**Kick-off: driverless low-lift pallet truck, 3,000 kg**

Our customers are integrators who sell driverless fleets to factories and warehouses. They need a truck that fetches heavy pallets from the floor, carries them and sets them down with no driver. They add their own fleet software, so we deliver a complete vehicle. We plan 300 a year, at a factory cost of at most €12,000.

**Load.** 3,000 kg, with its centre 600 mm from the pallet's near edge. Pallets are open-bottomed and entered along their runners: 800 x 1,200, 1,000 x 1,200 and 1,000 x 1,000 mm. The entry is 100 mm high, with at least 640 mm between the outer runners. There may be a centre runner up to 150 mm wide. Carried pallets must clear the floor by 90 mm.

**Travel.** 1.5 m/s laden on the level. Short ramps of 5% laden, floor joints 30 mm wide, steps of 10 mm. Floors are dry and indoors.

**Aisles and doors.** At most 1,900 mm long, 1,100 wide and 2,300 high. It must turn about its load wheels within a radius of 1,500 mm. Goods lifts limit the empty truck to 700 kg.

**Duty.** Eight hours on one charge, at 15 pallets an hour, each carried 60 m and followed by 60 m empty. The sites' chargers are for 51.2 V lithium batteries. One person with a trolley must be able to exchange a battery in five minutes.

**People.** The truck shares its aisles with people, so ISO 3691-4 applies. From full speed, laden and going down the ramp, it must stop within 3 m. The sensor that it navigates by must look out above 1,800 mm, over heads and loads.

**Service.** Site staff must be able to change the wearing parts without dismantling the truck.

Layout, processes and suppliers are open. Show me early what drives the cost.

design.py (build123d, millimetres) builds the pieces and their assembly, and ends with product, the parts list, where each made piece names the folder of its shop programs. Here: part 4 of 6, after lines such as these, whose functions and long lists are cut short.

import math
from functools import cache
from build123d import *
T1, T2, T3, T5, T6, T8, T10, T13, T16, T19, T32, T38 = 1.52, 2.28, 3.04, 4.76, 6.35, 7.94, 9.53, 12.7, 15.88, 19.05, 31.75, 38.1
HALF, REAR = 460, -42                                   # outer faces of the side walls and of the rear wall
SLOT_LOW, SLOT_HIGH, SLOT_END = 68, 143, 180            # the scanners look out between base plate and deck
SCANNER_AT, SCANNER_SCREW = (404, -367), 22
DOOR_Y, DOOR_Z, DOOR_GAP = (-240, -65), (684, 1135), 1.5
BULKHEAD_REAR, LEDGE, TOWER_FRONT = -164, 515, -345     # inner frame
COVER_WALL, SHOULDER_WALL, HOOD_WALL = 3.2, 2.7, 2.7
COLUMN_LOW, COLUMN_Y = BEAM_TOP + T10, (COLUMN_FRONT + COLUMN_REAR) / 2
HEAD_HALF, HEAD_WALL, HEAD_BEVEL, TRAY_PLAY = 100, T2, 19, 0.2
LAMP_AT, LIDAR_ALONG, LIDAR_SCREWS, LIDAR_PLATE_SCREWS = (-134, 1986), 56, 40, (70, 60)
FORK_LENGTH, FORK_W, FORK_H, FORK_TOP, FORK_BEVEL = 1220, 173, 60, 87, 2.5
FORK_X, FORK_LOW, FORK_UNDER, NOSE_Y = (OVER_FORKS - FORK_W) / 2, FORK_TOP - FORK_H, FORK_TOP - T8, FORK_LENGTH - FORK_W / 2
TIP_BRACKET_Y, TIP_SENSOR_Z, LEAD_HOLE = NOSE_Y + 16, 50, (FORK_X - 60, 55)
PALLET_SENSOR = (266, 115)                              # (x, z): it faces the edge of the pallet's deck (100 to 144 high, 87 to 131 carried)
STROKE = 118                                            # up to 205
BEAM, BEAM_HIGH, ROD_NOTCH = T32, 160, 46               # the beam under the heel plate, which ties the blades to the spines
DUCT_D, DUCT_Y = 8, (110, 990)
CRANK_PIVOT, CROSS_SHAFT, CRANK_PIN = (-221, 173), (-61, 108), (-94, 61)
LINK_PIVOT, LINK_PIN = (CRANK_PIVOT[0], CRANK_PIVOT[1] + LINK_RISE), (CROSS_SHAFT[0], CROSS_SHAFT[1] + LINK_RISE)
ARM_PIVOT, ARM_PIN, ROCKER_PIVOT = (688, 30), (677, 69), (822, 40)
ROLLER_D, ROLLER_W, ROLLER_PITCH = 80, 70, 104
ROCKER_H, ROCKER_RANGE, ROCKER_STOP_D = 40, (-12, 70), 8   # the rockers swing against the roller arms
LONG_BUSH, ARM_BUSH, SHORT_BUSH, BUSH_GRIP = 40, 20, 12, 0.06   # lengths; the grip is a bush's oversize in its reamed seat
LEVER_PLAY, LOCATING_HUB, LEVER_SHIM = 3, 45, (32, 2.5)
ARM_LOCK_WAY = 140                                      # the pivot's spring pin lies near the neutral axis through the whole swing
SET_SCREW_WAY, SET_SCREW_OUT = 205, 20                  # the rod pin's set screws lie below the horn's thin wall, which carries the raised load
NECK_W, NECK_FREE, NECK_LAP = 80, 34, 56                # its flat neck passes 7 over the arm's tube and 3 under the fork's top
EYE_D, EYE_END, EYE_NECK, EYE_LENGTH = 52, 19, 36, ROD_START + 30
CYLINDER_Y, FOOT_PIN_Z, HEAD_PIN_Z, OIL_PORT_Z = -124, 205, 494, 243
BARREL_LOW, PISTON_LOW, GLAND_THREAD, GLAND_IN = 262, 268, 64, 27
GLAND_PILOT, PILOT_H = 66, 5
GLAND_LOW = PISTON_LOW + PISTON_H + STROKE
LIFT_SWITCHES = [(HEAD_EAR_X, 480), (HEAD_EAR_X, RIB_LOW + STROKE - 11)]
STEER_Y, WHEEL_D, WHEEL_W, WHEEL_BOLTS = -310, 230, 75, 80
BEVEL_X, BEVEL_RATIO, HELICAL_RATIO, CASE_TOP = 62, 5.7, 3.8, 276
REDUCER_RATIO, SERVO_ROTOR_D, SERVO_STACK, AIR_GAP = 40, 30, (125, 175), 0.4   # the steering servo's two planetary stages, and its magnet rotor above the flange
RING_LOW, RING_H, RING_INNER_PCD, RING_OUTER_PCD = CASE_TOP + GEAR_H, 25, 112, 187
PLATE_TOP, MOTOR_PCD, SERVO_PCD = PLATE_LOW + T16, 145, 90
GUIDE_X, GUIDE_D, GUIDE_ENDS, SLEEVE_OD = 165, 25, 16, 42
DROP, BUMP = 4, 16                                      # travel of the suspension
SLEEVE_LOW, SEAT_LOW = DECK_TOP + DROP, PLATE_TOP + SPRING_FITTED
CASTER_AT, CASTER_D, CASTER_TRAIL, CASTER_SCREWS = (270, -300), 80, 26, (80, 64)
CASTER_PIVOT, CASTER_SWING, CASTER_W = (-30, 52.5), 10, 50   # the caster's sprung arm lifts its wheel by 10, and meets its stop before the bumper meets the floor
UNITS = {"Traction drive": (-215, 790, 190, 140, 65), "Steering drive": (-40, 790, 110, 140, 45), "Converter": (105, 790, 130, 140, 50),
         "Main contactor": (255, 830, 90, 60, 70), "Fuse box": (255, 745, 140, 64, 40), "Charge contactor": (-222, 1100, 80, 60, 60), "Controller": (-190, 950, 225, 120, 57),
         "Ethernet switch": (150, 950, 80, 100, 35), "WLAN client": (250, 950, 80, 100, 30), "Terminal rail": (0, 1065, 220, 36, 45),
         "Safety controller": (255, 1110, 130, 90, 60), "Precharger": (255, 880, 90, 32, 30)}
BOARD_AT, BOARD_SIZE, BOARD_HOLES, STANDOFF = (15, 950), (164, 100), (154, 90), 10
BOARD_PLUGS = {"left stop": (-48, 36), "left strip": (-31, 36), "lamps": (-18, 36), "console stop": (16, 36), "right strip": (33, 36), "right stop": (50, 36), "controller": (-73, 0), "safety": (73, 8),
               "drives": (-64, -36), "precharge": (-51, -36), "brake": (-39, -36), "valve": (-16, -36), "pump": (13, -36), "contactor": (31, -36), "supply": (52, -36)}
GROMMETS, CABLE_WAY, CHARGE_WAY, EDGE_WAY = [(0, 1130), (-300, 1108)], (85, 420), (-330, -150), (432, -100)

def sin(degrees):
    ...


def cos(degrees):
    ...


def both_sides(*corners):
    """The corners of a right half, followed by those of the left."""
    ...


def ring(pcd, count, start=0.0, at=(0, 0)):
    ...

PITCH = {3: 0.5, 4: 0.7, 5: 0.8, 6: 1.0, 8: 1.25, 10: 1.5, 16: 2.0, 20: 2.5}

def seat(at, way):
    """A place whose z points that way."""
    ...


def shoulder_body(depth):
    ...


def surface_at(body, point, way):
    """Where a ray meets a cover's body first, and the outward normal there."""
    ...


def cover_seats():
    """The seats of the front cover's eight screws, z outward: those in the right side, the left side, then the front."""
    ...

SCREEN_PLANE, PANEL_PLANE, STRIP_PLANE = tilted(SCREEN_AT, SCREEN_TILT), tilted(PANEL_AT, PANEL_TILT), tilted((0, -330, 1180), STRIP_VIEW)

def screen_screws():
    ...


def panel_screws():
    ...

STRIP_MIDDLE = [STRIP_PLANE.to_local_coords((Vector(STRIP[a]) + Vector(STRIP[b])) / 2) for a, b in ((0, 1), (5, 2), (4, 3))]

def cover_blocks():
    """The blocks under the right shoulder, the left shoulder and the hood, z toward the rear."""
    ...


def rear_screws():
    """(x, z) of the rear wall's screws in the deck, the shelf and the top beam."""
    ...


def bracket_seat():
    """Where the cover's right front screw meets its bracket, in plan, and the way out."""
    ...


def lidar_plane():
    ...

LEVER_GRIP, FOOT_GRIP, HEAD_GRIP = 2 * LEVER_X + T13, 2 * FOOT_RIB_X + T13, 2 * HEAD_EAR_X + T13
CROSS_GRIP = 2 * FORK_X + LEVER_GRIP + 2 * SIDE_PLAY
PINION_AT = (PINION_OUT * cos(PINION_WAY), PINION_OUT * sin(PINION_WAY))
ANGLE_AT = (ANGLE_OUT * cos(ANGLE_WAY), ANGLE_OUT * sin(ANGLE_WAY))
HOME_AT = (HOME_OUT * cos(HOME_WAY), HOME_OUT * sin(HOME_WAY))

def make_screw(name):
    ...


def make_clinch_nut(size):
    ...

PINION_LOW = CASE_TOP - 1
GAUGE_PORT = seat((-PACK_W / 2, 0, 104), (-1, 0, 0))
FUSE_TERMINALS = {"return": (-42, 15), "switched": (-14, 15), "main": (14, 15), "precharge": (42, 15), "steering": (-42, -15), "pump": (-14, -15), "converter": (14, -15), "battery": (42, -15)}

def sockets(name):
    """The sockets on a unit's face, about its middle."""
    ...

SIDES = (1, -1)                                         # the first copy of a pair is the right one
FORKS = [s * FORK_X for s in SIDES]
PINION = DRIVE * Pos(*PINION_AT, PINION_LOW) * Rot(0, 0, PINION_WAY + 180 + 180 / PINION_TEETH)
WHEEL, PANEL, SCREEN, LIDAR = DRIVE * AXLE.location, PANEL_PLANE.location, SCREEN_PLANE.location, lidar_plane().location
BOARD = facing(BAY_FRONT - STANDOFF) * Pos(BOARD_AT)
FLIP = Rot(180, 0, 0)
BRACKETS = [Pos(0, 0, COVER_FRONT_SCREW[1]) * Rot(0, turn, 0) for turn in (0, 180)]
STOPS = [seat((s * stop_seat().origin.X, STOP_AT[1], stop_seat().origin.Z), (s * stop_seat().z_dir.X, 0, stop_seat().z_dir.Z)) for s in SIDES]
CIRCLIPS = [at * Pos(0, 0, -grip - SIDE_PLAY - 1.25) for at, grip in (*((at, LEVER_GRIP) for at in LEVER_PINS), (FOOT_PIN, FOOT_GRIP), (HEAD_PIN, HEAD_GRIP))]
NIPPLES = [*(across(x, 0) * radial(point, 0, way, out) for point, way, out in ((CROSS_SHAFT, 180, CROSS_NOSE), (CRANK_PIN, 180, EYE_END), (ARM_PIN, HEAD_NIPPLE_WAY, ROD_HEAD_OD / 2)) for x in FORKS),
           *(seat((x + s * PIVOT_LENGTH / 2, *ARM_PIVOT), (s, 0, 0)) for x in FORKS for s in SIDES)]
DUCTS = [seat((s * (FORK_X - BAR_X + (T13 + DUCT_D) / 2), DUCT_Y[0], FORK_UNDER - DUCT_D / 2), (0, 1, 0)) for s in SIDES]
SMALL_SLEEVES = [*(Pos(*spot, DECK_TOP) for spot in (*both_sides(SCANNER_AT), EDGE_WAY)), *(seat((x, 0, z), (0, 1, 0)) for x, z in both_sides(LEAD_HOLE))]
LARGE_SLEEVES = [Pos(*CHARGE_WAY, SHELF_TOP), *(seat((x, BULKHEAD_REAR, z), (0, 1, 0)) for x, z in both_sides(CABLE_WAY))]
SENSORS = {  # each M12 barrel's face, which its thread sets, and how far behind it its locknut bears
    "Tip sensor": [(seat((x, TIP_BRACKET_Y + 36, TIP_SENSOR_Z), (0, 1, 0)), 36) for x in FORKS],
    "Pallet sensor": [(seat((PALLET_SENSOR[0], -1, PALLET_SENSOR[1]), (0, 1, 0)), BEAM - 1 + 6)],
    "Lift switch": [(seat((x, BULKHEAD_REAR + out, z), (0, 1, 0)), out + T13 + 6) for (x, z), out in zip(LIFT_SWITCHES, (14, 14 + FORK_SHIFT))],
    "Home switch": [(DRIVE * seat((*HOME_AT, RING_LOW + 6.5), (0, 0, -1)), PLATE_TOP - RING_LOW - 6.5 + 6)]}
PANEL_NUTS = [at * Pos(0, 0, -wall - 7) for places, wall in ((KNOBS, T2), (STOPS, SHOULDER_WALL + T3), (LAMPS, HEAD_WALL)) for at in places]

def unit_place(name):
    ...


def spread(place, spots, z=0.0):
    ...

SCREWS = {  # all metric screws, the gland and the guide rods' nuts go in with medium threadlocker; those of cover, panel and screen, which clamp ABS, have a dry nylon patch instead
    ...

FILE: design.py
    "Lidar screw": ("ISO4762 M4x10", [at * FLIP for at in spread(LIDAR, ring(LIDAR_SCREWS, 3, 90))]),
    "Screen screw": ("ISO7380 M4x8", [at * FLIP for at in spread(SCREEN, screen_screws(), -HOOD_WALL)]),
    "Panel screw": ("ISO7380 M4x10", spread(PANEL, panel_screws(), T2)),
    "Cover screw": ("ISO7380 M5x12", [plane.location for plane in cover_seats()]),
    "Rear screw": ("ISO7380 M6x16", [seat((x, REAR, z), (0, 1, 0)) for row in rear_screws() for x, z in row]),
    "Block screw": ("TAPPING 4.2x16", [at * Pos(0, 0, T3) for at in cover_blocks()])}


def under(name, grip):
    """The places of the nuts for these screws."""
    return [at * Pos(0, 0, -grip) * FLIP for at in SCREWS[name][1]]


BRACKET_NUT = seat(*bracket_seat()) * Pos(0, 0, -T3) * FLIP
CLINCH_NUTS = {
    "Plate nut": (5, under("Unit screw", 4 + T3) + under("Bracket screw", 2 * T3)), "Bracket nut": (5, [at * BRACKET_NUT for at in BRACKETS]),
    "Stay nut": (4, under("Panel screw", T2 + HOOD_WALL + T3)), "Column nut": (4, under("Aerial screw", 2 * T3) + under("Holder screw", T6 + T3)),
    "Tray nut": (4, under("Head screw", HEAD_WALL + TRAY_PLAY + T3)), "Roof nut": (3, under("Lidar plate screw", T3 + HEAD_WALL))}


def clinch_nuts(name):
    size, places = CLINCH_NUTS[name]
    return [(at, make_clinch_nut(size)) for at in places]


def screws(name):
    standard, places = SCREWS[name]
    return [(at, make_screw(standard)) for at in places]


# ---------------------------------------------------------------- Materials, bought parts and joins
def copies(name, *numbers):
    """Names of copies: copies("Pin", 3) is the first three, copies("Pin", 2, 4) the second to the fourth."""
    first, last = numbers if len(numbers) == 2 else (1, *numbers)
    return [f"{name}-{k}" for k in range(first, last + 1)]


def each(*names, k=1):
    return [f"{name}-{k}" for name in names]

def all_screws(name):
    return copies(name, len(SCREWS[name][1]))


def all_nuts(name):
    return copies(name, len(CLINCH_NUTS[name][1]))


def thread(male, d, pitch, start, end):
    return {"male": male, "d": d, "pitch": pitch, "from": list(start), "to": list(end)}


def tapped_holes(d, spots, start, end):
    return [thread(False, d, PITCH[d], (x, y, start), (x, y, end)) for x, y in spots]


def bought(name, finish, material, grams, threads=None):
    return {"bought": name, "finish": finish, "material": material, "grams": grams, **({"threads": threads} if threads else {})}


S355, S235, C45, BLACK, GREY = "structural steel S355", "mild steel S235", "steel C45", "#1c1d1f paint", "#787c80 paint"
MADE = {
    (S355, BLACK): ["Base plate", "Deck", "Side wall right", "Side wall left", "Tower", "Tower hub", "Locating hub", "Bulkhead", "Foot rib", "Brace", "Shelf", "Battery guide", "Battery stop", "Battery keeper", "Top beam", "Eye post", "Battery door", "Column foot",
                    "Heel plate", "Heel beam", "Fork top", "Fork bar", "Fork cheek", "Spine", "Heel rib", "Ram ear", "Crank tube", "Crank plate", "Link", "Link tie", "Push rod", "Rod neck", "Rod head", "Arm tube",
                    "Rocker plate", "Drive plate", "Guide sleeve", "Cylinder base", "Barrel"],
    ("structural steel S690", BLACK): ["Arm plate"],
    (S235, BLACK): ["Skirt", "Recess wall", "Cover tab", "Door stop", "Door tongue", "Rear wall", "Stop stay", "Column", "Column back", "Head support", "Support face", "Head tray", "Aerial bracket", "Fork nose", "Cable duct", "Pin keeper"],
    (S235, "zinc steel"): ["Console stay right", "Console stay left", "Cover bracket", "Tip bracket", "Spring seat", "Rod stay"], ("cast iron", "blackened steel"): ["Gland"],
    ("alloy steel 42CrMo4", "steel"): ["Lever pin", "Foot pin", "Head pin", "Arm pivot", "Rod pin", "Rocker pin", "Roller axle", "Cross shaft", "Guide rod", "Steering gear"],
    ("alloy steel 42CrMo4", "blackened steel"): ["Rod eye"], (C45, "chrome"): ["Ram"], (C45, "steel"): ["Pilot ring"], ("case-hardening steel 16MnCr5", "steel"): ["Steering pinion"], ("spring steel", "blackened steel"): ["Drive spring"],
    ("galvanised steel DX51D", "zinc steel"): ["Electrical plate"], ("aluminium 5052-H32", BLACK): ["Switch plate", "Rating plate", "Lidar plate"],
    ("ABS", GREY): ["Front cover", "Shoulder right", "Shoulder left"], ("ABS", "#232426 paint"): ["Hood"], ("ABS", "grey plastic"): ["Cover block"],
    (S235, "#55585c paint"): ["Head top", "Head side right", "Head side left"], (S235, GREY): ["Head chin"], (S235, "#f08a12 paint"): ["Pendant holder", "Holder gusset"],
    ("PC", "#22e6ee plastic"): ["Light strip right", "Light strip left"], ("FR4", "green plastic"): ["Stop board"],
    ("aluminium 6063-T6", "aluminium"): ["Bumper rail"], ("PA12", "grey plastic"): ["Seam strip right", "Seam strip left"]}
PLANNED_THREADS = {
    "Gland": [thread(True, GLAND_THREAD, 1.5, (0, 0, GLAND_LOW), (0, 0, GLAND_LOW + GLAND_IN - PILOT_H - 4))],
    "Barrel": [thread(False, GLAND_THREAD, 1.5, (0, 0, GLAND_LOW + GLAND_IN - PILOT_H - 1), (0, 0, GLAND_LOW - 1))],
    "Guide rod": [thread(True, 16, 2, (0, 0, SLOT_HIGH - 23), (0, 0, SLOT_HIGH + 4)), thread(True, 20, 2.5, (0, 0, LEDGE - 8), (0, 0, SEAT_LOW - 3))],
    "Rod eye": [thread(True, 20, 1.5, (0, 0, EYE_LENGTH), (0, 0, EYE_NECK))], "Push rod": [thread(False, 20, 1.5, (0, 0, 0), (0, 0, -40))],
    **{name: [thread(False, 12, 1, (*spot, thickness), (*spot, 0)) for spot in spots] for name, spots, thickness in (("Bulkhead", LIFT_SWITCHES, T13), ("Heel beam", [PALLET_SENSOR], BEAM), ("Drive plate", [HOME_AT], T19))},
    "Tip bracket": [thread(False, 12, 1, (0, TIP_BRACKET_Y, TIP_SENSOR_Z), (0, TIP_BRACKET_Y - T6, TIP_SENSOR_Z))]}

PANEL_THREAD, BARREL_THREAD = [thread(True, 22, 1.5, (0, 0, 0), (0, 0, -18))], [thread(True, 12, 1, (0, 0, 0), (0, 0, -52))]
GEARBOX = "upright wheel drive gearbox 21.7:1, 500 N m, helical and spiral bevel, input shaft on two ball bearings of its own"
GREASED_BUSH = "acetal-lined steel bush with grease pockets, 22 x 25 x "
MOTOR = "traction servo motor 48 V 2.5 kW 3000 rpm, with 24 V two-stage spring brake 12 + 6 N m, hand release and safety encoder"
STEERING = "steering servo motor 48 V 0.4 kW with 40:1 planetary reducer and encoder"
ANGLE_ENCODER = "absolute multiturn safety encoder 24 V, PL d, with measuring gear of module 3 and 16 teeth"
SLEWING, CASTER = "four-point slewing bearing 90 x 210 x 27, sealed", "heavy spring-loaded swivel caster 80 x 50, 400 kg, 1,000 N preload, 400 N/mm, 10 travel"
PACK_NAME = "hydraulic power pack 48 V 1.5 kW with contactor, check and relief valves, 24 V lowering valve with hand knob, and pressure-compensated lowering regulator 3.5 l/min"
SCANNER, SCREEN_NAME, PENDANT = "safety lidar 24 V 4 W with switched protective fields to 4 m and two safe outputs", "7 inch touch screen 24 V 5 W", "cordless hand controller"
CHARGE, LATCH_NAME, DRIVE_WHEEL, ROLLER = "charging contact plate 60 V 100 A", "flush lift-and-turn latch", "polyurethane drive wheel 230 x 75", "polyurethane load roller 80 x 70"
NAVIGATOR = "navigation lidar 24 V 5 W, 40 m, 30 Hz"
DARK, YELLOW = "#1a1a1c plastic", "#f0c814 plastic"
BOUGHT = {
    "Lifting eye": bought("eye bolt DIN 580 M16", "blackened steel", "steel", 280, [thread(True, 16, 2, (0, 0, 0), (0, 0, -27))]),
    "Latch": bought(LATCH_NAME, DARK, "PA6", 70, tapped_holes(5, [(0, 28)], -T6 - 8.5, -T6 - 0.5)),
    "Latch cam": bought("latch cam, 8 mm square", "zinc steel", "steel", 25),
    "Safety edge": bought("safety edge 24 V with two chains of break contacts, snap foot and end caps", "black rubber", "rubber EPDM", 600),
    "Scanner base": bought(SCANNER, "#d9dbdc paint", "aluminium", 190, tapped_holes(5, both_sides((SCANNER_SCREW, 0)), 0, -12)),
    "Scanner optics": bought(SCANNER, "#0c0c0e plastic", "PC", 40),
    "LED tape right": bought("LED module 24 V 3 W, right", "white plastic", "PC", 15), "LED tape left": bought("LED module 24 V 3 W, left", "white plastic", "PC", 15),
    "Screen case": bought(SCREEN_NAME, "#4a4c4f plastic", "ABS", 520, tapped_holes(4, screen_screws(), 0, 6)), "Screen glass": bought(SCREEN_NAME, "#252628 plastic", "glass", 40),
    "Buzzer": bought("panel buzzer 22 mm, 24 V", DARK, "PA6", 25, PANEL_THREAD), "Selector": bought("key selector switch 22 mm, two contacts, 24 V", "#3a3b3e plastic", "PA6", 45, PANEL_THREAD),
    "Service socket": bought("service socket 22 mm with dust cap", "#3a3b3e plastic", "PA6", 25, PANEL_THREAD), "Push button": bought("push button 22 mm, 24 V", "#9a9da0 plastic", "PA6", 35, PANEL_THREAD),
    "Start button": bought("push button 22 mm, 24 V, green", "#1f9a4c plastic", "PA6", 35, PANEL_THREAD),
    "Stop button": bought("mushroom stop button 22 mm, two break contacts, 24 V", "#d42020 plastic", "PA6", 60, PANEL_THREAD),
    "Stop legend": bought("stop legend ring 56", YELLOW, "ABS", 5), "Stop guard": bought("stop button guard 22 mm", YELLOW, "ABS", 18),
    "Panel nut": bought("panel nut M22 x 1.5", DARK, "PA6", 3, [thread(False, 22, 1.5, (0, 0, 0), (0, 0, 7))]),
    "Lidar": bought(NAVIGATOR, "#12284e paint", "aluminium", 280, tapped_holes(4, ring(LIDAR_SCREWS, 3, 90), 0, 8)), "Lidar window": bought(NAVIGATOR, "#0c0c0e plastic", "PC", 3),
    "Lamp": bought("LED dome lamp 22 mm, 24 V 1 W", "#19f08c plastic", "PC", 45, PANEL_THREAD),
    "Speaker": bought("voice alarm speaker 24 V 5 W", DARK, "ABS", 260, tapped_holes(4, both_sides((35, 0)), 0, 8)),
    "Aerial": bought("WLAN rod aerial 2.4 and 5 GHz", DARK, "ABS", 20, [thread(True, 6, 1, (0, 0, 0), (0, 0, -8))]),
    "Pendant": bought(PENDANT, "#f08a12 plastic", "ABS", 380), "Pendant window": bought(PENDANT, DARK, "PC", 1),
    "Grommet": bought("cable grommet 50", "black rubber", "rubber EPDM", 8), "Column grommet": bought("cable grommet 16", "black rubber", "rubber EPDM", 2),
    "Small sleeve": bought("push-in cable sleeve 16", "black rubber", "rubber EPDM", 3), "Large sleeve": bought("push-in cable sleeve 50", "black rubber", "rubber EPDM", 8), "Standoff": {"bought": f"STANDOFF M3x{STANDOFF}"},
    "Traction drive": bought("servo drive 48 V 70 A, 180 A peak, with 24 V logic supply, CAN and safe torque off", "#303236 paint", "aluminium", 1900),
    "Steering drive": bought("servo drive 48 V 15 A, 40 A peak, with 24 V logic supply, CAN and safe torque off", "#303236 paint", "aluminium", 650),
    "Converter": bought("DC converter 48 V to 24 V 15 A with remote on-off", "aluminium", "aluminium", 900), "Main contactor": bought("main contactor 80 V 200 A, 24 V coil, with mirror contact", DARK, "PA6", 480),
    "Safety controller": bought("safety controller 24 V, PL e, with test pulses, monitored reset, contactor feedback, three encoder inputs and a 2 A brake output", YELLOW, "PA6", 450),
    "Precharger": bought("solid-state precharge unit 80 V, 33 ohm, 24 V input", "aluminium", "aluminium", 120),
    "Charge contactor": bought("charging contactor 80 V 100 A, 24 V coil", DARK, "PA6", 380),
    "Fuse box": bought("covered fuse box 80 V, eight terminals, with fuses of 150, 60, 30, 15, 5 and 5 A", DARK, "PA6", 320), "Controller": bought("forklift navigation controller 24 V 30 W", "#3c4046 paint", "aluminium", 1400),
    "Ethernet switch": bought("Ethernet switch 24 V 4 W", "#56606c paint", "aluminium", 260), "WLAN client": bought("WLAN client 24 V 5 W", "#56606c paint", "aluminium", 250),
    "Terminal rail": bought("terminal block with 150 A minus bar and fused 24 V distribution", "#b8b9b4 plastic", "PA6", 420),
    "Battery": bought("lithium iron phosphate battery 51.2 V 106 Ah with protection board and thermistors", "#2b3f66 paint", "steel", 55000),
    "Battery plug": bought("battery plug 175 A", "#2858a8 plastic", "PC", 150),
    "Charge plate": bought(CHARGE, DARK, "PA6", 160), "Charge plus bar": bought(CHARGE, "copper", "copper", 120), "Charge minus bar": bought(CHARGE, "copper", "copper", 120),
    "Tip sensor": bought("photoelectric sensor M12, 24 V", "chrome", "brass", 30, BARREL_THREAD), "Pallet sensor": bought("photoelectric sensor M12, 24 V", "chrome", "brass", 30, BARREL_THREAD),
    "Lift switch": bought("inductive proximity sensor M12, 4 mm, 24 V", "chrome", "brass", 30, BARREL_THREAD), "Home switch": bought("inductive proximity sensor M12, 4 mm, 24 V", "chrome", "brass", 30, BARREL_THREAD),
    "Sensor nut": {"bought": "ISO4035 M12x1"}, "Aerial nut": {"bought": "ISO4035 M6"}, "Guide nut": {"bought": "ISO7040 M16"}, "Preload nut": {"bought": "ISO7040 M20"}, "Rod locknut": {"bought": "ISO4035 M20x1.5"},
    "Guide bush": bought("PTFE-lined bronze bush 25 x 28 x 20", "phosphor bronze", "phosphor bronze", 20), "Crank bush": bought(f"{GREASED_BUSH}{LONG_BUSH}", "steel", "steel", 29),
    "Long bush": bought(f"{GREASED_BUSH}{LONG_BUSH}", "steel", "steel", 29), "Arm bush": bought(f"{GREASED_BUSH}{ARM_BUSH}", "steel", "steel", 14),
    "Grease nipple": bought("drive-in grease nipple DIN 3405, 6", "zinc steel", "steel", 1), "Set screw": {"bought": "ISO4026 M6x6"}, "Access plug": bought("push-in rubber blanking plug 28", "black rubber", "rubber EPDM", 4),
    "Lever shim": bought("pack of shim rings DIN 988 22 x 32, 2.5 as drawn, chosen at assembly", "steel", "steel", 8),
    "Slide strip": bought("self-adhesive nylon wear strip 50 x 1", "white plastic", "PA6", 36),
    "Short bush": bought("PTFE-lined bronze bush 20 x 23 x 12", "phosphor bronze", "phosphor bronze", 10),
    "Slewing outer ring": bought(SLEWING, "steel", "steel", 3200, tapped_holes(8, ring(RING_OUTER_PCD, 8, 22.5), RING_H + 2, 2)), "Slewing inner ring": bought(SLEWING, "steel", "steel", 2000),
    "Steering servo": bought(STEERING, "#26272a paint", "aluminium", 2900), "Steering rotor": bought(STEERING, "steel", "steel", 400),
    "Steering output": bought(STEERING, "steel", "steel", 500, tapped_holes(6, [(0, 0)], PINION_LOW - PLATE_TOP + 0.5, PINION_LOW - PLATE_TOP + 16.5)),
    "Pinion key": bought("parallel key DIN 6885 B 6 x 6 x 18", "steel", "steel", 5), "Pinion washer": bought("shaft end washer 6.6 x 28 x 3", "zinc steel", "steel", 14),
    "Gearbox housing": bought(GEARBOX, "#4a4f55 paint", "cast iron", 12500, tapped_holes(8, ring(RING_INNER_PCD, 8), CASE_TOP, CASE_TOP - 13)),
    "Gearbox input": bought(GEARBOX, "steel", "steel", 330), "Gearbox bevel shaft": bought(GEARBOX, "steel", "steel", 1400),
    "Gearbox output": bought(GEARBOX, "steel", "steel", 4200, tapped_holes(10, ring(WHEEL_BOLTS, 5, 90), -6, 12)),
    "Motor coupling": bought("all-steel curved-tooth coupling 52 x 36, keyed bores 20 and 22, 50 N m, 0.3 offset", "blackened steel", "steel", 380),
    "Gear dowel": bought("hardened dowel pin ISO 8734 8 m6 x 28", "steel", "steel", 11),
    "Angle encoder": bought(ANGLE_ENCODER, "aluminium", "aluminium", 480), "Angle gear": bought(ANGLE_ENCODER, "steel", "steel", 190),
    "Drive wheel hub": bought(DRIVE_WHEEL, "#4a4f55 paint", "cast iron", 4700), "Drive tyre": bought(DRIVE_WHEEL, "#b8431e plastic", "polyurethane", 1300),
    "Traction stator": bought(MOTOR, "#26272a paint", "aluminium", 7600), "Traction rotor": bought(MOTOR, "steel", "steel", 4100),
    "Traction brake": bought(MOTOR, "zinc steel", "steel", 4300), "Traction encoder": bought(MOTOR, DARK, "aluminium", 150),
    "Caster plate": bought(CASTER, "zinc steel", "steel", 650), "Caster fork": bought(CASTER, "zinc steel", "steel", 1400), "Caster arm": bought(CASTER, "zinc steel", "steel", 560),
    "Caster hub": bought(CASTER, "#4a4f55 paint", "cast iron", 750), "Caster tyre": bought(CASTER, "#b8431e plastic", "polyurethane", 150),
    "Piston seal": bought("piston seal 60 x 50 x 9, polyurethane", "#2a6cc0 plastic", "TPU", 9), "Guide ring": {**bought("split piston guide ring 60 x 56.9 x 10", "#8a5a30 plastic", "acetal (POM)", 6), "flexible": True},
    "Wiper": bought("rod wiper 45 x 53 x 7", "black rubber", "rubber NBR", 5),
    "Guide band": {**bought("split rod guide band 45 x 48.1 x 10", "#8a5a30 plastic", "acetal (POM)", 3), "flexible": True}, "Port seal": bought("bonded seal G1/4, 13.7 x 20.6 x 2", "zinc steel", "steel", 2),
    "Hose union": bought("hose union G1/4 with hose-burst valve, shuts at 8 l/min", "zinc steel", "steel", 70, [thread(True, 13.16, 1.337, (0, 0, 0), (0, 0, -10))]),
    "Breather": bought("sintered bronze breather M5", "phosphor bronze", "phosphor bronze", 2, [thread(True, 5, 0.8, (0, 0, 0), (0, 0, -5))]),
    "Load switch": bought("safety pressure switch G1/4, 24 V, two channels, opens above 50 bar", "steel", "steel", 90, [thread(True, 13.16, 1.337, (0, 0, 0), (0, 0, -10))]),
    "Pack block": bought(PACK_NAME, "aluminium", "aluminium", 3200, [thread(False, 13.16, 1.337, GAUGE_PORT.position, (GAUGE_PORT * Pos(0, 0, -13)).position)]), "Pack motor": bought(PACK_NAME, "#26272a paint", "steel", 8200), "Pack tank": bought(PACK_NAME, "#e6e2d2 plastic", "HDPE", 1300),
    "Circlip": {**bought("circlip DIN 471 22 x 1.2", "blackened steel", "spring steel", 2), "flexible": True},
    "Shaft clip": {**bought("circlip DIN 471 22 x 1.2", "blackened steel", "spring steel", 2), "flexible": True},
    "Short spring pin": bought("spring pin ISO 8752 5 x 32", "blackened steel", "spring steel", 3), "Long spring pin": bought("spring pin ISO 8752 5 x 36", "blackened steel", "spring steel", 4),
    "Rocker stop": bought("spring pin ISO 8752 8 x 24", "blackened steel", "spring steel", 6),
    "Roller hub": bought(ROLLER, "steel", "steel", 600), "Roller tyre": bought(ROLLER, "#e8c63a plastic", "polyurethane", 200),
    "Bearing inner ring": {"bought": "BEARING 6204"}, "Bearing outer ring": {"bought": "BEARING 6204"}, "Shim": bought("shim ring DIN 988 20 x 28 x 1", "steel", "steel", 2.4)}
PIECES = {**{name: {"folder": name.lower().replace(" ", "_"), "material": material, "finish": finish, **({"threads": PLANNED_THREADS[name]} if name in PLANNED_THREADS else {})}
             for (material, finish), names in MADE.items() for name in names},
          **BOUGHT, **{name: {"bought": f"CLINCH M{size}"} for name, (size, _) in CLINCH_NUTS.items()}, **{name: {"bought": standard} for name, (standard, _) in SCREWS.items()}}


def joined(how, *rows):
    """Each row joins its first copy to all the others."""
    return [[first, other, how] for first, *others in rows for other in others]


def pairs(how, firsts, seconds):
    return [[a, b, how] for a, b in zip(firsts, seconds)]


WALLS, HUB_COPIES = each("Side wall right", "Side wall left"), ["Locating hub-1", *copies("Tower hub", 3)]
JOINS = [
    # MAG welds, made in fixtures before coating: fillets, but bevelled and right through at the heel beam and the arm tubes
    *joined("weld", ("Base plate-1", "Skirt-1", *copies("Recess wall", 2)), ("Deck-1", "Skirt-1", *copies("Recess wall", 2), *WALLS, *copies("Tower", 2), "Bulkhead-1", *copies("Foot rib", 2)),
            ("Bulkhead-1", *copies("Tower", 2), *copies("Foot rib", 2)), ("Shelf-1", *WALLS, *copies("Tower", 2), "Bulkhead-1", *copies("Battery guide", 2), "Battery stop-1"),
            ("Top beam-1", *WALLS, *copies("Eye post", 2), *copies("Stop stay", 2), "Battery keeper-1"),
            (WALLS[0], "Skirt-1", "Brace-1", *copies("Cover tab", 3), *copies("Door stop", 2)), (WALLS[1], "Skirt-1", "Brace-2", *copies("Cover tab", 4, 6)),
            ("Tower-1", "Brace-1", *HUB_COPIES[::2]), ("Tower-2", "Brace-2", *HUB_COPIES[1::2]),
            ("Head top-1", *each("Head side right", "Head side left")), ("Pendant holder-1", "Holder gusset-1"), ("Battery door-1", "Door tongue-1"), ("Column-1", "Column foot-1", "Column back-1", "Head support-1", "Head tray-1"), ("Head support-1", "Head tray-1", "Support face-1"),
            ("Heel beam-1", "Heel plate-1", *copies("Fork top", 2), *copies("Fork bar", 4), *copies("Spine", 2)), ("Heel plate-1", *copies("Spine", 2), "Heel rib-1", *copies("Ram ear", 2)),
            ("Heel rib-1", *copies("Spine", 2), *copies("Ram ear", 2)), ("Fork top-1", *copies("Fork bar", 2), "Fork nose-1"), ("Fork top-2", *copies("Fork bar", 3, 4), "Fork nose-2"),
            ("Fork bar-2", "Cable duct-1"), ("Fork bar-3", "Cable duct-2"), ("Crank tube-1", *copies("Crank plate", 2, 3)), ("Link tie-3", *copies("Crank plate", 2)), ("Link tie-4", *copies("Crank plate", 3, 4)),
            ("Link tie-1", *copies("Link", 2)), ("Link tie-2", *copies("Link", 3, 4)), ("Arm tube-1", *copies("Arm plate", 2)), ("Arm tube-2", *copies("Arm plate", 3, 4)),
            *(each("Rod neck", "Push rod", "Rod head", k=k) for k in (1, 2)), *(each("Fork bar", "Fork cheek", k=k) for k in (1, 2, 3, 4)), ("Drive plate-1", *copies("Guide sleeve", 2)), ("Barrel-1", "Cylinder base-1")),
    *pairs("weld", copies("Pin keeper", 10), [*(f"{name}-{k}" for name in ("Crank plate", "Link") for k in (1, 4, 1, 4)), "Foot rib-2", "Ram ear-1"]),
    *pairs("press", copies("Arm bush", 8), [*copies("Fork bar", 4), *(f"Rod head-{k}" for k in (1, 1, 2, 2))]), *pairs("press", copies("Arm bush", 4), copies("Fork cheek", 4)),
    *pairs("press", copies("Grease nipple", 10), [*copies("Spine", 2), *copies("Rod eye", 2), *copies("Rod head", 2), *(f"Arm pivot-{k}" for k in (1, 1, 2, 2))]),
    *pairs("press", copies("Short bush", 4), copies("Rocker plate", 4)), *pairs("press", copies("Rocker stop", 4), copies("Arm plate", 4)),
    *pairs("press", copies("Long bush", 8), [*HUB_COPIES, *copies("Spine", 2), *copies("Rod eye", 2)]), *pairs("press", copies("Crank bush", 2), copies("Spine", 2)),
    *joined("press", ("Electrical plate-1", *all_nuts("Plate nut")), ("Column-1", *all_nuts("Column nut")), ("Head tray-1", *all_nuts("Tray nut")), ("Head top-1", *all_nuts("Roof nut")),
            ("Console stay right-1", *copies("Stay nut", 2)), ("Console stay left-1", *copies("Stay nut", 3, 4)), *(each("Cover bracket", "Bracket nut", k=k) for k in (1, 2)),
            ("Deck-1", *copies("Small sleeve", 3)), ("Heel beam-1", *copies("Small sleeve", 4, 5)), (WALLS[1], *copies("Access plug", 3)), ("Shelf-1", "Large sleeve-1"), ("Bulkhead-1", *copies("Large sleeve", 2, 3))),
    ["Battery-1", "Battery plug-1", "press"],  # plugged in by hand and held by its contact springs
    *joined("press", ("Guide sleeve-1", *copies("Guide bush", 2)), ("Guide sleeve-2", *copies("Guide bush", 3, 4)), ("Electrical plate-1", *copies("Standoff", 6)), ("Gland-1", "Wiper-1"), ("Gearbox housing-1", *copies("Gear dowel", 2)),
            *((f"Roller hub-{k}", *copies("Bearing outer ring", 2 * k - 1, 2 * k)) for k in (1, 2, 3, 4))),
    # Spring pins are 0.4 to 0.8 oversize when free; they are drawn as fitted and without their slot
    *pairs("press", copies("Short spring pin", 2), copies("Arm tube", 2)),
    *pairs("press", copies("Long spring pin", 10), [*(f"Rocker plate-{k}" for k in (1, 2, 1, 2, 3, 4, 3, 4)), "Arm plate-1", "Arm plate-3"]),
    *pairs("snap", copies("Circlip", 10), [*copies("Lever pin", 8), "Foot pin-1", "Head pin-1"]),
    *joined("snap", ("Bumper rail-1", "Safety edge-1"), ("Battery door-1", "Latch-1"), ("Cross shaft-1", *copies("Shaft clip", 2)), ("Electrical plate-1", *copies("Grommet", 2)), ("Head tray-1", "Grommet-3"), ("Column-1", *copies("Column grommet", 2)), ("Ram-1", "Guide ring-1"),
            ("Gland-1", "Guide band-1")),
    *joined("glue", ("Shoulder right-1", "Light strip right-1", "Seam strip right-1", *copies("Cover block", 2)), ("Shoulder left-1", "Light strip left-1", "Seam strip left-1", *copies("Cover block", 3, 4)),
            ("Hood-1", *copies("Cover block", 5, 6)), ("Light strip right-1", "LED tape right-1"), ("Light strip left-1", "LED tape left-1"), (WALLS[0], "Rating plate-1"), ("Shelf-1", *copies("Slide strip", 2))),
    ["Pendant-1", "Pendant holder-1", "rests"]]


# ---------------------------------------------------------------- Bodies and joints
def blade_bodies(k, side):
    """The links that one fork has to itself; k is 1 on the right and 2 on the left."""
    two, four = (2 * k - 1, 2 * k), (4 * k - 3, 4 * k)
    return {
        f"{side} link": [*copies("Link", *two), f"Link tie-{k}", *copies("Lever shim", 2 * k + 1, 2 * k + 2), *(copy for n in (4 + k, 6 + k) for copy in each("Lever pin", "Circlip", "Pin keeper", k=n))],
        f"{side} rod": [*each("Push rod", "Rod neck", "Rod head", "Rod eye", "Rod locknut", k=k), f"Long bush-{6 + k}", *copies("Arm bush", 2 * k + 3, 2 * k + 4), f"Grease nipple-{2 + k}", f"Grease nipple-{4 + k}"],
        f"{side} arm": [*copies("Arm plate", *two), *copies("Rocker stop", *two), *copies("Set screw", *two), *each("Arm tube", "Arm pivot", "Rod pin", "Rocker pin", "Short spring pin", k=k),
                        *copies("Grease nipple", 2 * k + 5, 2 * k + 6), f"Long spring pin-{8 + k}"],
        f"{side} rocker": [*copies("Rocker plate", *two), *copies("Roller axle", *two), *copies("Long spring pin", *four), *copies("Bearing inner ring", *four), *copies("Shim", *four), *copies("Short bush", *two)],
        **{f"{side} {place} roller": [*each("Roller hub", "Roller tyre", k=n), *copies("Bearing outer ring", 2 * n - 1, 2 * n)] for place, n in zip(("near", "far"), two)},
        f"{side} caster": [f"Caster fork-{k}"], f"{side} caster arm": [f"Caster arm-{k}"], f"{side} caster wheel": each("Caster hub", "Caster tyre", k=k)}


# The battery door lifts out and its latch turns by 90 degrees; both are listed shut, with the body
# The cross shaft turns with the crank by friction alone, and is listed with it
BODIES = {
    "body": ["Base plate-1"],
    "barrel": each("Barrel", "Cylinder base", "Gland", "Wiper", "Guide band", "Hose union", "Port seal", "Breather"),
    "ram": each("Ram", "Piston seal", "Guide ring"),
    "fork": [*each("Heel plate", "Heel beam", "Heel rib", "Pallet sensor", "Head pin"), "Circlip-10", "Pin keeper-10", *copies("Fork bar", 4), *copies("Fork cheek", 4), *copies("Arm bush", 4), *copies("Long bush", 5, 6),
             *copies("Sensor nut", 3), *copies("Small sleeve", 4, 5), *copies("Grease nipple", 2),
             *(copy for k in (1, 2) for copy in each("Fork top", "Fork nose", "Tip bracket", "Tip sensor", "Cable duct", "Spine", "Crank bush", "Ram ear", k=k)), *all_screws("Tip screw")],
    "crank": [*each("Crank tube", "Cross shaft"), *copies("Shaft clip", 2), *copies("Lever shim", 2), *copies("Link tie", 3, 4), *copies("Crank plate", 4), *copies("Lever pin", 4), *copies("Circlip", 4), *copies("Pin keeper", 4)],
    **blade_bodies(1, "right"), **blade_bodies(2, "left"),
    "suspension": [*each("Drive plate", "Slewing outer ring", "Steering servo", "Traction stator", "Traction brake", "Traction encoder", "Home switch", "Angle encoder"), "Sensor nut-6", *copies("Guide sleeve", 2), *copies("Guide bush", 4),
                   *all_screws("Outer ring screw"), *all_screws("Motor screw"), *all_screws("Servo screw"), *all_screws("Encoder screw")],
    "steering": [*each("Gearbox housing", "Pilot ring", "Steering gear", "Slewing inner ring", "Home screw"), *copies("Gear dowel", 2), *all_screws("Inner ring screw")],
    "pinion": each("Steering pinion", "Steering output", "Pinion key", "Pinion washer", "Pinion screw"),
    "wheel": [*each("Gearbox output", "Drive wheel hub", "Drive tyre"), *all_screws("Wheel screw")],
    "bevel shaft": ["Gearbox bevel shaft-1"], "rotor": each("Traction rotor", "Motor coupling", "Gearbox input"), "angle gear": ["Angle gear-1"], "steering rotor": ["Steering rotor-1"]}
X, Y, Z = [1, 0, 0], [0, 1, 0], [0, 0, 1]
STEER_RANGE = 110


def hinge(name, on, moves, at, axis=X, **more):
    return {"name": name, "type": "hinge", "on": on, "moves": moves, "at": list(at), "axis": axis, **more}


def blade_joints(side, s):
    x, (cx, cy) = s * FORK_X, CASTER_AT
    return [
        hinge(f"{side} link", "body", f"{side} link", (x, *LINK_PIVOT)), hinge(f"{side} rod", "crank", f"{side} rod", (x, *CRANK_PIN)), hinge(f"{side} arm", "fork", f"{side} arm", (x, *ARM_PIVOT)),
        hinge(f"{side} rocker", f"{side} arm", f"{side} rocker", (x, *ROCKER_PIVOT), range=list(ROCKER_RANGE)),
        *(hinge(f"{side} {place} roller", f"{side} rocker", f"{side} {place} roller", (x, ROCKER_PIVOT[0] + k * ROLLER_PITCH / 2, ROCKER_PIVOT[1])) for place, k in (("near", -1), ("far", 1))),
        hinge(f"{side} caster", "body", f"{side} caster", (s * cx, cy, 122), Z),
        hinge(f"{side} caster arm", f"{side} caster", f"{side} caster arm", (s * cx, cy + CASTER_PIVOT[0], CASTER_PIVOT[1]), range=[0, CASTER_SWING], holds_by=each("Caster fork", "Caster arm", k=1 if s > 0 else 2)),
        hinge(f"{side} caster wheel", f"{side} caster arm", f"{side} caster wheel", (s * cx, cy + CASTER_TRAIL, CASTER_D / 2))]


JOINTS = [
    hinge("cylinder foot", "body", "barrel", (0, CYLINDER_Y, FOOT_PIN_Z)),
    {"name": "lift", "type": "slide", "on": "barrel", "moves": "ram", "at": [0, CYLINDER_Y, GLAND_LOW], "axis": Z, "range": [0, STROKE]},
    hinge("cylinder head", "ram", "fork", (0, CYLINDER_Y, HEAD_PIN_Z)), hinge("crank", "fork", "crank", (0, *CROSS_SHAFT)),
    {"name": "suspension", "type": "slide", "on": "body", "moves": "suspension", "at": [GUIDE_X, STEER_Y, PLATE_TOP], "axis": Z, "range": [-DROP, BUMP]},
    hinge("steer", "suspension", "steering", (0, STEER_Y, RING_LOW + RING_H / 2), Z, range=[-STEER_RANGE, STEER_RANGE]),
    hinge("pinion", "suspension", "pinion", (PINION_AT[0], STEER_Y + PINION_AT[1], PLATE_TOP), Z),
    hinge("steering rotor", "suspension", "steering rotor", (PINION_AT[0], STEER_Y + PINION_AT[1], PLATE_TOP + SERVO_STACK[0]), Z),
    hinge("angle gear", "suspension", "angle gear", (ANGLE_AT[0], STEER_Y + ANGLE_AT[1], PLATE_TOP), Z),
    hinge("traction", "steering", "wheel", (30, STEER_Y, WHEEL_D / 2)),
    hinge("bevel shaft", "steering", "bevel shaft", (BEVEL_X, STEER_Y, 210), Z), hinge("rotor", "steering", "rotor", (0, STEER_Y, CASE_TOP), Z),
    *blade_joints("right", 1), *blade_joints("left", -1)]
LOOPS = [{"between": ["crank", "body"], "at": [FORK_X, *CRANK_PIVOT], "axis": X},
         *({"between": [f"{side} link", "fork"], "at": [x, *LINK_PIN], "axis": X} for side, x in zip(("right", "left"), FORKS)),
         *({"between": [f"{side} rod", f"{side} arm"], "at": [x, *ARM_PIN], "axis": X} for side, x in zip(("right", "left"), FORKS))]


# ---------------------------------------------------------------- Order of assembly
def put(names, way=None, travel=0, **more):
    step = {"put": [names] if isinstance(names, str) else list(names), **more}
    return {**step, "from": [round(v, 4) for v in way], "travel": travel} if way is not None else step


def group(name, *steps):
    return {"group": name, "steps": list(steps)}


def along(name, places, travel, numbers=None, sign=1):
    """Steps that bring copies in along their own z, those that face the same way together."""
    ways = {}
    for k in numbers or range(1, len(places) + 1):
        ways.setdefault(tuple(round(sign * v, 4) + 0.0 for v in places[k - 1].z_axis.direction), []).append(f"{name}-{k}")
    return [put(names, way, travel) for way, names in ways.items()]


def clinch(name, numbers=None):
    return along(name, CLINCH_NUTS[name][1], 3, numbers)


def screw_in(name, numbers=None):
    standard, places = SCREWS[name]
    return along(name, places, float(standard.split("x")[1]) + 2, numbers)


RIGHT, LEFT, AFT, FORE, ABOVE, BELOW = X, [-1, 0, 0], Y, [0, -1, 0], Z, [0, 0, -1]


def outward(name, travel, first=1):
    return [put(f"{name}-{first}", RIGHT, travel), put(f"{name}-{first + 1}", LEFT, travel)]


def mirrored(name, first, *path):
    """A right copy that comes along this path, and the left one."""
    return [put(f"{name}-{first + k}", path=[[s * x, y, z] for x, y, z in path]) for k, s in enumerate(SIDES)]


def round_the_heel(out):
    """The way to the right, and aft past the fork frame."""
    return [[out, 0, 0], [0, 220, 0]]


def lever_pins(first, path=None):
    right, left = outward("Lever pin", LEVER_GRIP + 8, first)
    return [put(f"Lever pin-{first}", path=path) if path else right, left, *along("Circlip", CIRCLIPS, 6, (first, first + 1), -1)]


def roller_group(n):
    return group(f"roller {n}", put(each("Roller hub", "Roller tyre", k=n)), put(each("Bearing inner ring", "Bearing outer ring", k=2 * n - 1), RIGHT, 16), put(each("Bearing inner ring", "Bearing outer ring", k=2 * n), LEFT, 16))


def blade_steps(k):
    """Builds one fork's rocker, roller arm and push rod into a group."""
    a, b = 2 * k - 1, 2 * k
    return [
        roller_group(a), roller_group(b),
        group(f"rocker {k}", put(f"Rocker plate-{b}"), put(copies("Roller axle", a, b), RIGHT, 15), put([f"Shim-{2 * a}", f"Shim-{2 * b}"], RIGHT, 90), put(f"@roller {a}", RIGHT, 90), put(f"@roller {b}", RIGHT, 90),
              put([f"Shim-{2 * a - 1}", f"Shim-{2 * b - 1}"], RIGHT, 16), put(f"Rocker plate-{a}", RIGHT, 15), put(copies("Long spring pin", 4 * k - 3, 4 * k), ABOVE, 40), *outward("Short bush", 14, a)),
        group(f"rod {k}", put(f"Push rod-{k}"), put(f"Rod neck-{k}", AFT, NECK_LAP + 4), put(f"Rod head-{k}", AFT, 10), *outward("Arm bush", 22, 4 + a), *along("Grease nipple", NIPPLES, 6, [4 + k])),
        group(f"rod eye {k}", put(f"Rod eye-{k}"), put(f"Long bush-{6 + k}", RIGHT, LONG_BUSH + 2), put(f"Grease nipple-{2 + k}", FORE, 6), put(f"Rod locknut-{k}", AFT, 45)),
        group(f"arm {k}", put(f"Arm tube-{k}"), put(f"Arm plate-{a}", RIGHT, 25), put(f"Arm plate-{b}", LEFT, 25), *outward("Rocker stop", 26, a),
              put(f"@rod {k}", ABOVE, 50), put(f"@rod eye {k}", FORE, 32), put(f"Rod pin-{k}", RIGHT, 130), put(copies("Set screw", a, b), (0, cos(SET_SCREW_WAY), sin(SET_SCREW_WAY)), 10),
              put(f"@rocker {k}", BELOW, 70), put(f"Rocker pin-{k}", RIGHT, 130), put(f"Long spring pin-{8 + k}", ABOVE, 40)),
        group(f"pivot {k}", put(f"Arm pivot-{k}"), *outward("Grease nipple", 6, 6 + a)),
        group(f"tip sensor {k}", put(f"Tip bracket-{k}"), put(f"Tip sensor-{k}", AFT, 30), put(f"Sensor nut-{k}", AFT, 40))]


def shoulder_steps(k, side):
    normal, strip_way = tuple(STOPS[k - 1].z_axis.direction), tuple(-STRIP_PLANE.z_dir)
    return [group(f"{side} shoulder", put(f"Shoulder {side}-1"), put(f"Light strip {side}-1", strip_way, 15), put(f"LED tape {side}-1", strip_way, 15), put(f"Seam strip {side}-1", BELOW, 25),
                  put(copies("Cover block", 2 * k - 1, 2 * k), BELOW, 15)),
            put(f"@{side} shoulder", ABOVE, 120), put(f"Stop guard-{k}", normal, 10), put(f"Stop button-{k}", normal, 80), put(f"Panel nut-{9 + k}", path=[[round(-38 * v, 2) for v in normal], [0, 130, 0]])]


PANEL_WAY, SCREEN_WAY, LIDAR_WAY = (tuple(plane.z_dir) for plane in (PANEL_PLANE, SCREEN_PLANE, lidar_plane()))
ORDER = [
    # The body frame is welded
    put("Base plate-1"), put(copies("Recess wall", 2), ABOVE, 20), put("Deck-1", ABOVE, 20), put("Skirt-1", FORE, 220), put("Bulkhead-1", ABOVE, 20), put(copies("Foot rib", 2), ABOVE, 20), put("Pin keeper-9", AFT, 30),
    *(group(f"tower {k}", put(f"Tower-{k}"), put(HUB_COPIES[k - 1::2], way, 35)) for k, way in ((1, RIGHT), (2, LEFT))), put("@tower 1", ABOVE, 40), put("@tower 2", ABOVE, 40), put(copies("Brace", 2), AFT, 110),
    put("Shelf-1", ABOVE, 20), put(copies("Battery guide", 2), ABOVE, 20), put("Battery stop-1", ABOVE, 30),
    # Its sides are still open: in one jig each tower's hubs are reamed from their own side, 280 deep. The jig's two mandrels stay in them while the walls are welded on.
    put(WALLS[0], RIGHT, 20), put(WALLS[1], LEFT, 20),
    put("Top beam-1", ABOVE, 80), put("Battery keeper-1", AFT, 50), put([*copies("Eye post", 2), *copies("Stop stay", 2)], ABOVE, 20), put(copies("Cover tab", 6), FORE, 20), put(copies("Door stop", 2), LEFT, 10),
    *outward("Long bush", LOCATING_HUB), *outward("Long bush", LONG_BUSH + 2, 3), put(copies("Slide strip", 2), ABOVE, 30), *along("Small sleeve", SMALL_SLEEVES, 18, (1, 2, 3)), *along("Large sleeve", LARGE_SLEEVES, 15),
    put("Bumper rail-1", FORE, 460), *screw_in("Rail screw"), put("Safety edge-1", FORE, 480),
    *(put(each("Caster plate", "Caster fork", "Caster arm", "Caster hub", "Caster tyre", k=k), BELOW, 130) for k in (1, 2)), put(all_screws("Caster screw"), BELOW, 125),
    put(each("Scanner base", "Scanner optics"), RIGHT, 110), put(each("Scanner base", "Scanner optics", k=2), LEFT, 110), *screw_in("Scanner screw"),
    # Drive unit
    group("drive plate", put("Drive plate-1"), put(copies("Guide sleeve", 2), BELOW, 150), put(["Guide bush-1", "Guide bush-3"], BELOW, 22), put(["Guide bush-2", "Guide bush-4"], ABOVE, 22)),
    group("servo", put(each("Steering servo", "Steering rotor", "Steering output"))),
    group("drive", put(each("Gearbox housing", "Gearbox input", "Gearbox bevel shaft", "Gearbox output")), put(each("Drive wheel hub", "Drive tyre"), LEFT, 80), *screw_in("Wheel screw"),
          put(copies("Gear dowel", 2), ABOVE, 20), put("Pilot ring-1", ABOVE, 35), put("Steering gear-1", ABOVE, 45), *screw_in("Home screw"), put("Motor coupling-1", ABOVE, 20), put(each("Slewing inner ring", "Slewing outer ring"), ABOVE, 40), *screw_in("Inner ring screw"), put("@drive plate", ABOVE, 60), *screw_in("Outer ring screw"),
          put("@servo", ABOVE, 70), *screw_in("Servo screw"), put("Pinion key-1", BELOW, 0, path=[[round(8 * v, 2) for v in PINION.x_axis.direction], [0, 0, -30]]), put("Steering pinion-1", BELOW, 25),
          put("Pinion washer-1", BELOW, 10), *screw_in("Pinion screw"), put("Home switch-1", ABOVE, 45), put("Sensor nut-6", ABOVE, 25),
          put(each("Angle encoder", "Angle gear"), ABOVE, 65), *screw_in("Encoder screw")),
    put("@drive", path=[[0, 0, 260], [0, -450, 0]]), put(copies("Guide rod", 2), ABOVE, 340), put(copies("Guide nut", 2), BELOW, 25), put(copies("Lift switch", 2), AFT, 190), put(copies("Sensor nut", 4, 5), FORE, 320),
    put(each("Traction stator", "Traction rotor", "Traction brake", "Traction encoder"), path=[[0, 0, 70], [0, -260, 0]]), *screw_in("Motor screw"),
    put(copies("Drive spring", 2), ABOVE, 210), put(copies("Spring seat", 2), ABOVE, 80), put(copies("Preload nut", 2), ABOVE, 72), put(copies("Rod stay", 2), ABOVE, 32), *screw_in("Stay screw"),
    # Cylinder
    group("ram", put("Ram-1"), put("Piston seal-1", BELOW, 16), put("Guide ring-1", ABOVE, 230)),
    group("gland", put("Gland-1"), put("Guide band-1", BELOW, 20), put("Wiper-1", ABOVE, 10)),
    group("cylinder", put("Cylinder base-1"), put("Barrel-1", ABOVE, 10), put("@ram", ABOVE, 180), put("@gland", ABOVE, 100), put("Breather-1", LEFT, 7)),
    group("union", put("Hose union-1"), put("Port seal-1", LEFT, 12)),
    # Fork frame, built upside down, with its linkage
    *blade_steps(1), *blade_steps(2),
    group("crank", put("Crank tube-1"), put("Crank plate-2", RIGHT, 10), put("Crank plate-3", LEFT, 10), *outward("Link tie", 20, 3), put("Crank plate-1", RIGHT, 20), put("Crank plate-4", LEFT, 20),
          put(["Pin keeper-1", "Pin keeper-3"], RIGHT, 10), put(["Pin keeper-2", "Pin keeper-4"], LEFT, 10)),
    *(group(f"link {k}", put(f"Link tie-{k}"), put(f"Link-{2 * k - 1}", RIGHT, 20), put(f"Link-{2 * k}", LEFT, 20), put([f"Pin keeper-{4 + k}", f"Pin keeper-{6 + k}"], ABOVE, 40)) for k in (1, 2)),

    group("fork", put("Heel beam-1"), put("Heel plate-1", ABOVE, 20), put(copies("Fork bar", 4), AFT, 20), put(copies("Fork top", 2), ABOVE, 20), put(copies("Fork nose", 2), BELOW, 20),
          put(copies("Cable duct", 2), BELOW, 70), put(copies("Fork cheek", 4), BELOW, 60), put(copies("Spine", 2), FORE, 20), put(copies("Ram ear", 2), FORE, 20), put("Pin keeper-10", FORE, 50), put("Heel rib-1", ABOVE, 20),
          *outward("Arm bush", 26), *outward("Arm bush", 26, 3), *outward("Long bush", LONG_BUSH + 2, 5), *outward("Crank bush", LONG_BUSH + 2), put(copies("Grease nipple", 2), FORE, 6), put(copies("Small sleeve", 4, 5), AFT, 18),
          put("@tip sensor 1", BELOW, 60), put("@tip sensor 2", BELOW, 60), *screw_in("Tip screw"),
          put("@crank", FORE, 90), put(copies("Lever shim", 2), ABOVE, 50), put("Cross shaft-1", RIGHT, CROSS_GRIP + 10), *outward("Shaft clip", 6), put("Pallet sensor-1", AFT, 65), put("Sensor nut-3", FORE, 50),
          put("@arm 1", BELOW, 90), put("@arm 2", BELOW, 90), put("@pivot 1", RIGHT, FORK_W + 5), put("@pivot 2", LEFT, FORK_W + 5), put(copies("Short spring pin", 2), [0, -cos(ARM_LOCK_WAY), -sin(ARM_LOCK_WAY)], 36),
          *lever_pins(3), put("@link 1", FORE, 60), put("@link 2", FORE, 60), put(copies("Lever shim", 3, 6), BELOW, 45), *lever_pins(7), put("@cylinder", FORE, 80), put("Head pin-1", RIGHT, HEAD_GRIP + 8), put("Circlip-10", LEFT, 6)),
    # It rolls in on its own rollers. The left pins and the foot pin go in through the wall.
    put("@fork", AFT, 260), *lever_pins(1, round_the_heel(135)), *lever_pins(5), put("Foot pin-1", LEFT, FOOT_GRIP + 8), put("Circlip-9", RIGHT, 6), put("@union", path=round_the_heel(300)), put(copies("Access plug", 3), LEFT, 8),
    group("pack", put(each("Pack block", "Pack motor", "Pack tank")), put("Load switch-1", LEFT, 12)), put("@pack", path=[[0, -30, 0], [0, 0, 50], [0, -200, 0]]), *screw_in("Pack screw"),
    # Electrics
    group("right stay", put("Console stay right-1"), *clinch("Stay nut", (1, 2))), group("left stay", put("Console stay left-1"), *clinch("Stay nut", (3, 4))),
    *(group(f"bracket {k}", put(f"Cover bracket-{k}"), *clinch("Bracket nut", [k])) for k in (1, 2)),
    group("electrics", put("Electrical plate-1"), *clinch("Plate nut"), put(copies("Standoff", 6), AFT, 12), put(copies("Grommet", 2), FORE, 10), put("Stop board-1", FORE, 10), *screw_in("Board screw"),
          put(each(*UNITS), FORE, 10), *screw_in("Unit screw"), *(put(name, FORE, 10) for name in ("@right stay", "@left stay", "@bracket 1", "@bracket 2")), *screw_in("Bracket screw")),
    put("@electrics", FORE, 60), *screw_in("Plate screw"), put(each("Charge plate", "Charge plus bar", "Charge minus bar"), path=[[20, 0, 0], [0, 220, 0]]), *screw_in("Charger screw"),
    # Column and head
    group("lidar", put("Lidar plate-1"), put(each("Lidar", "Lidar window"), LIDAR_WAY, 20), *screw_in("Lidar screw")),
    group("head", put("Head top-1"), *clinch("Roof nut"), put("Head side right-1", RIGHT, 25), put("Head side left-1", LEFT, 25), put("@lidar", LIDAR_WAY, 15), *screw_in("Lidar plate screw"), *outward("Lamp", 45), *mirrored("Panel nut", 12, (-42, 0, 0), (0, 0, -120)),
          put("Head chin-1", [0, -0.5, -0.866], 70), *screw_in("Chin screw")),
    group("holder", put("Pendant holder-1"), put("Holder gusset-1", ABOVE, 55)),
    group("tray", put("Head tray-1"), *clinch("Tray nut")),
    group("column", put("Column-1"), *clinch("Column nut"), put("Column back-1", AFT, 10), put("Column foot-1", BELOW, 10), put("Head support-1", FORE, 10), put("Support face-1", FORE, 80), put("@tray", ABOVE, 10), put("Grommet-3", ABOVE, 10),
          put("Speaker-1", path=[[0, -14, 0], [0, 0, -320]]), *screw_in("Speaker screw"), *outward("Column grommet", 10), put("Aerial bracket-1", RIGHT, 10), *screw_in("Aerial screw"), put(copies("Aerial", 2), ABOVE, 110), put(copies("Aerial nut", 2), BELOW, 8),
          put("@holder", LEFT, 10), *screw_in("Holder screw"), put("@head", ABOVE, 50), *screw_in("Head screw")),
    put("@column", ABOVE, 20), *screw_in("Foot screw"),
    # Battery and covers
    put("Battery-1", RIGHT, 680), *screw_in("Battery screw"), put("Battery plug-1", RIGHT, 32),
    group("door", put("Battery door-1"), put("Door tongue-1", LEFT, 10), put("Latch-1", RIGHT, 18)),
    put("@door", turn={"at": [HALF, 0, DOOR_Z[0]], "axis": Y, "angle": 6}, path=[[4.7, 0, 44], [40, 0, 0]]), put("Latch cam-1", LEFT, 10), *screw_in("Latch screw"), put("Rating plate-1", RIGHT, 10),
    *shoulder_steps(1, "right"), *shoulder_steps(2, "left"), put(copies("Lifting eye", 2), ABOVE, 30),
    group("hood", put("Hood-1"), put(copies("Cover block", 5, 6), BELOW, 15), put(each("Screen case", "Screen glass"), SCREEN_WAY, 35), *screw_in("Screen screw")),
    put("@hood", path=[[0, -20, 40], [0, -200, 60]]),
    group("switch plate", put("Switch plate-1"), put("Stop legend-1", PANEL_WAY, 10),
          put([*each("Buzzer", "Start button"), *copies("Selector", 2), *copies("Service socket", 2), *copies("Push button", 2), "Stop button-3"], PANEL_WAY, 48), *along("Panel nut", PANEL_NUTS, 42, range(1, 10), -1)),
    put("@switch plate", PANEL_WAY, 50), *screw_in("Panel screw"), put("Front cover-1", FORE, 250), *screw_in("Cover screw"),
    put("Rear wall-1", path=[[0, 8, 0], [0, 0, 640], [0, 72, 0]]), *screw_in("Rear screw"), *screw_in("Block screw"), put(each("Pendant", "Pendant window"), ABOVE, 55)]


# ---------------------------------------------------------------- Cables and the hose
def cable(d, finish, *corners):
    """A cable along corners, which it rounds. A body's name among them holds for those that follow."""
    body, points = "body", []
    for corner in corners:
        if isinstance(corner, str):
            body = corner
        else:
            points.append((body, Vector(corner)))
    ways = [(b - a).normalized() for (_, a), (_, b) in zip(points, points[1:])]
    through = [(*points[0], ways[0])]
    for (body, corner), before, after in zip(points[1:], ways, ways[1:]):
        back = max(3.2 * d * math.tan(math.radians(before.get_angle(after)) / 2), d)
        through += [(body, corner - before * back, before), (body, corner + after * back, after)]
    through.append((*points[-1], ways[-1]))
    return {"d": d, "finish": finish, "through": [[body, [round(v, 1) for v in at], [round(v, 3) for v in way]] for body, at, way in through]}


def socket(name, k, lane, shift=0):
    """From one of a unit's sockets out to the plane y = lane, in which its cable runs."""
    at = (unit_place(name) * Pos(sockets(name)[k])).position + Vector(0, 0, shift)
    return [at, Vector(at.X, lane, at.Z)]


def fuse(name, lane, shift=0):
    return socket("Fuse box", list(FUSE_TERMINALS).index(name), lane, shift)


def header(name, lane):
    at = (BOARD * Pos(*BOARD_PLUGS[name], 1.6)).position
    return [at, Vector(at.X, lane, at.Z)]


def patch(d, finish, start, end):
    """A cable between two places on the electrical plate; where it has room, it runs upright and then level."""
    a, b = Vector(start[-1]), Vector(end[-1])
    corner = [(a.X, a.Y, b.Z)] if min(abs(a.X - b.X), abs(a.Z - b.Z)) > 7 * d else []
    return cable(d, finish, *start, *corner, *end[::-1])


def dropped(start, z, x, y):
    """From a place on the electrical plate, upright to the height z and then level to (x, y)."""
    corner = Vector(start[-1].X, start[-1].Y, z)
    return [*start, *([corner] if (corner - Vector(x, y, z)).length > 40 else []), Vector(x, y, z)]


def behind(place, depth, run):
    """The way into the back of a device that reaches so deep behind its seat."""
    return [(place * Pos(0, 0, -depth - run)).position, (place * Pos(0, 0, -depth)).position]


def up_the_column(start, x, rise, z):
    """Through the middle grommet, over the battery and up inside the column to the height z."""
    level = GROMMETS[0][1] + rise
    return [*dropped(start, 1016, x, start[-1].Y), (x, start[-1].Y, level), (x, COLUMN_Y - 16, level), (x, COLUMN_Y - 16, z)]


def to_fork(start, x, z):
    """Under the shelf and through the bulkhead, then in a slack loop to the heel plate."""
    return [*dropped(start, z, x, start[-1].Y), (x, -222, z), (x, -222, CABLE_WAY[1]), (x, -130, CABLE_WAY[1]), (x, -130, 290), "fork", (x, -60, 290), (x, -60, 480), (x, -26, 480)]


def shoulder_cables(side, s, k):
    spot, normal = surface_at(shoulder_body(SHOULDER_WALL + 5), STRIP_PLANE.from_local_coords((STRIP_MIDDLE[1].X, STRIP_MIDDLE[1].Y - 20, 200)), -STRIP_PLANE.z_dir)
    tape = [(s * p.X, p.Y, p.Z) for p in (spot - normal * 40, spot)]
    return [cable(5, SIGNAL, *dropped(header(f"{side} stop", -335), 1022, s * 200, -335), (s * 200, -335, 1204), (s * 200, -215, 1204), (s * 340, -215, 1204), *behind(STOPS[k], 40, 32)),
            cable(4, SIGNAL, *dropped(header(f"{side} strip", -343), 1014, s * 340, -343), *tape)]


def tip_cable(start, s, k):
    x, lead, duct = s * CABLE_WAY[0], s * LEAD_HOLE[0], DUCTS[k].position
    return cable(4, SIGNAL, *to_fork(start, x, 626), (x, -26, 250), (lead, -93, 190), (lead, -93, LEAD_HOLE[1]), (lead, 30, LEAD_HOLE[1]), (duct.X, 80, duct.Z), (duct.X, DUCT_Y[1] + 20, duct.Z), *behind(SENSORS["Tip sensor"][k][0], 60, 50))


PLUS, MINUS, POWER, SIGNAL, DATA = "red rubber", "black rubber", "orange rubber", "grey rubber", "green rubber"
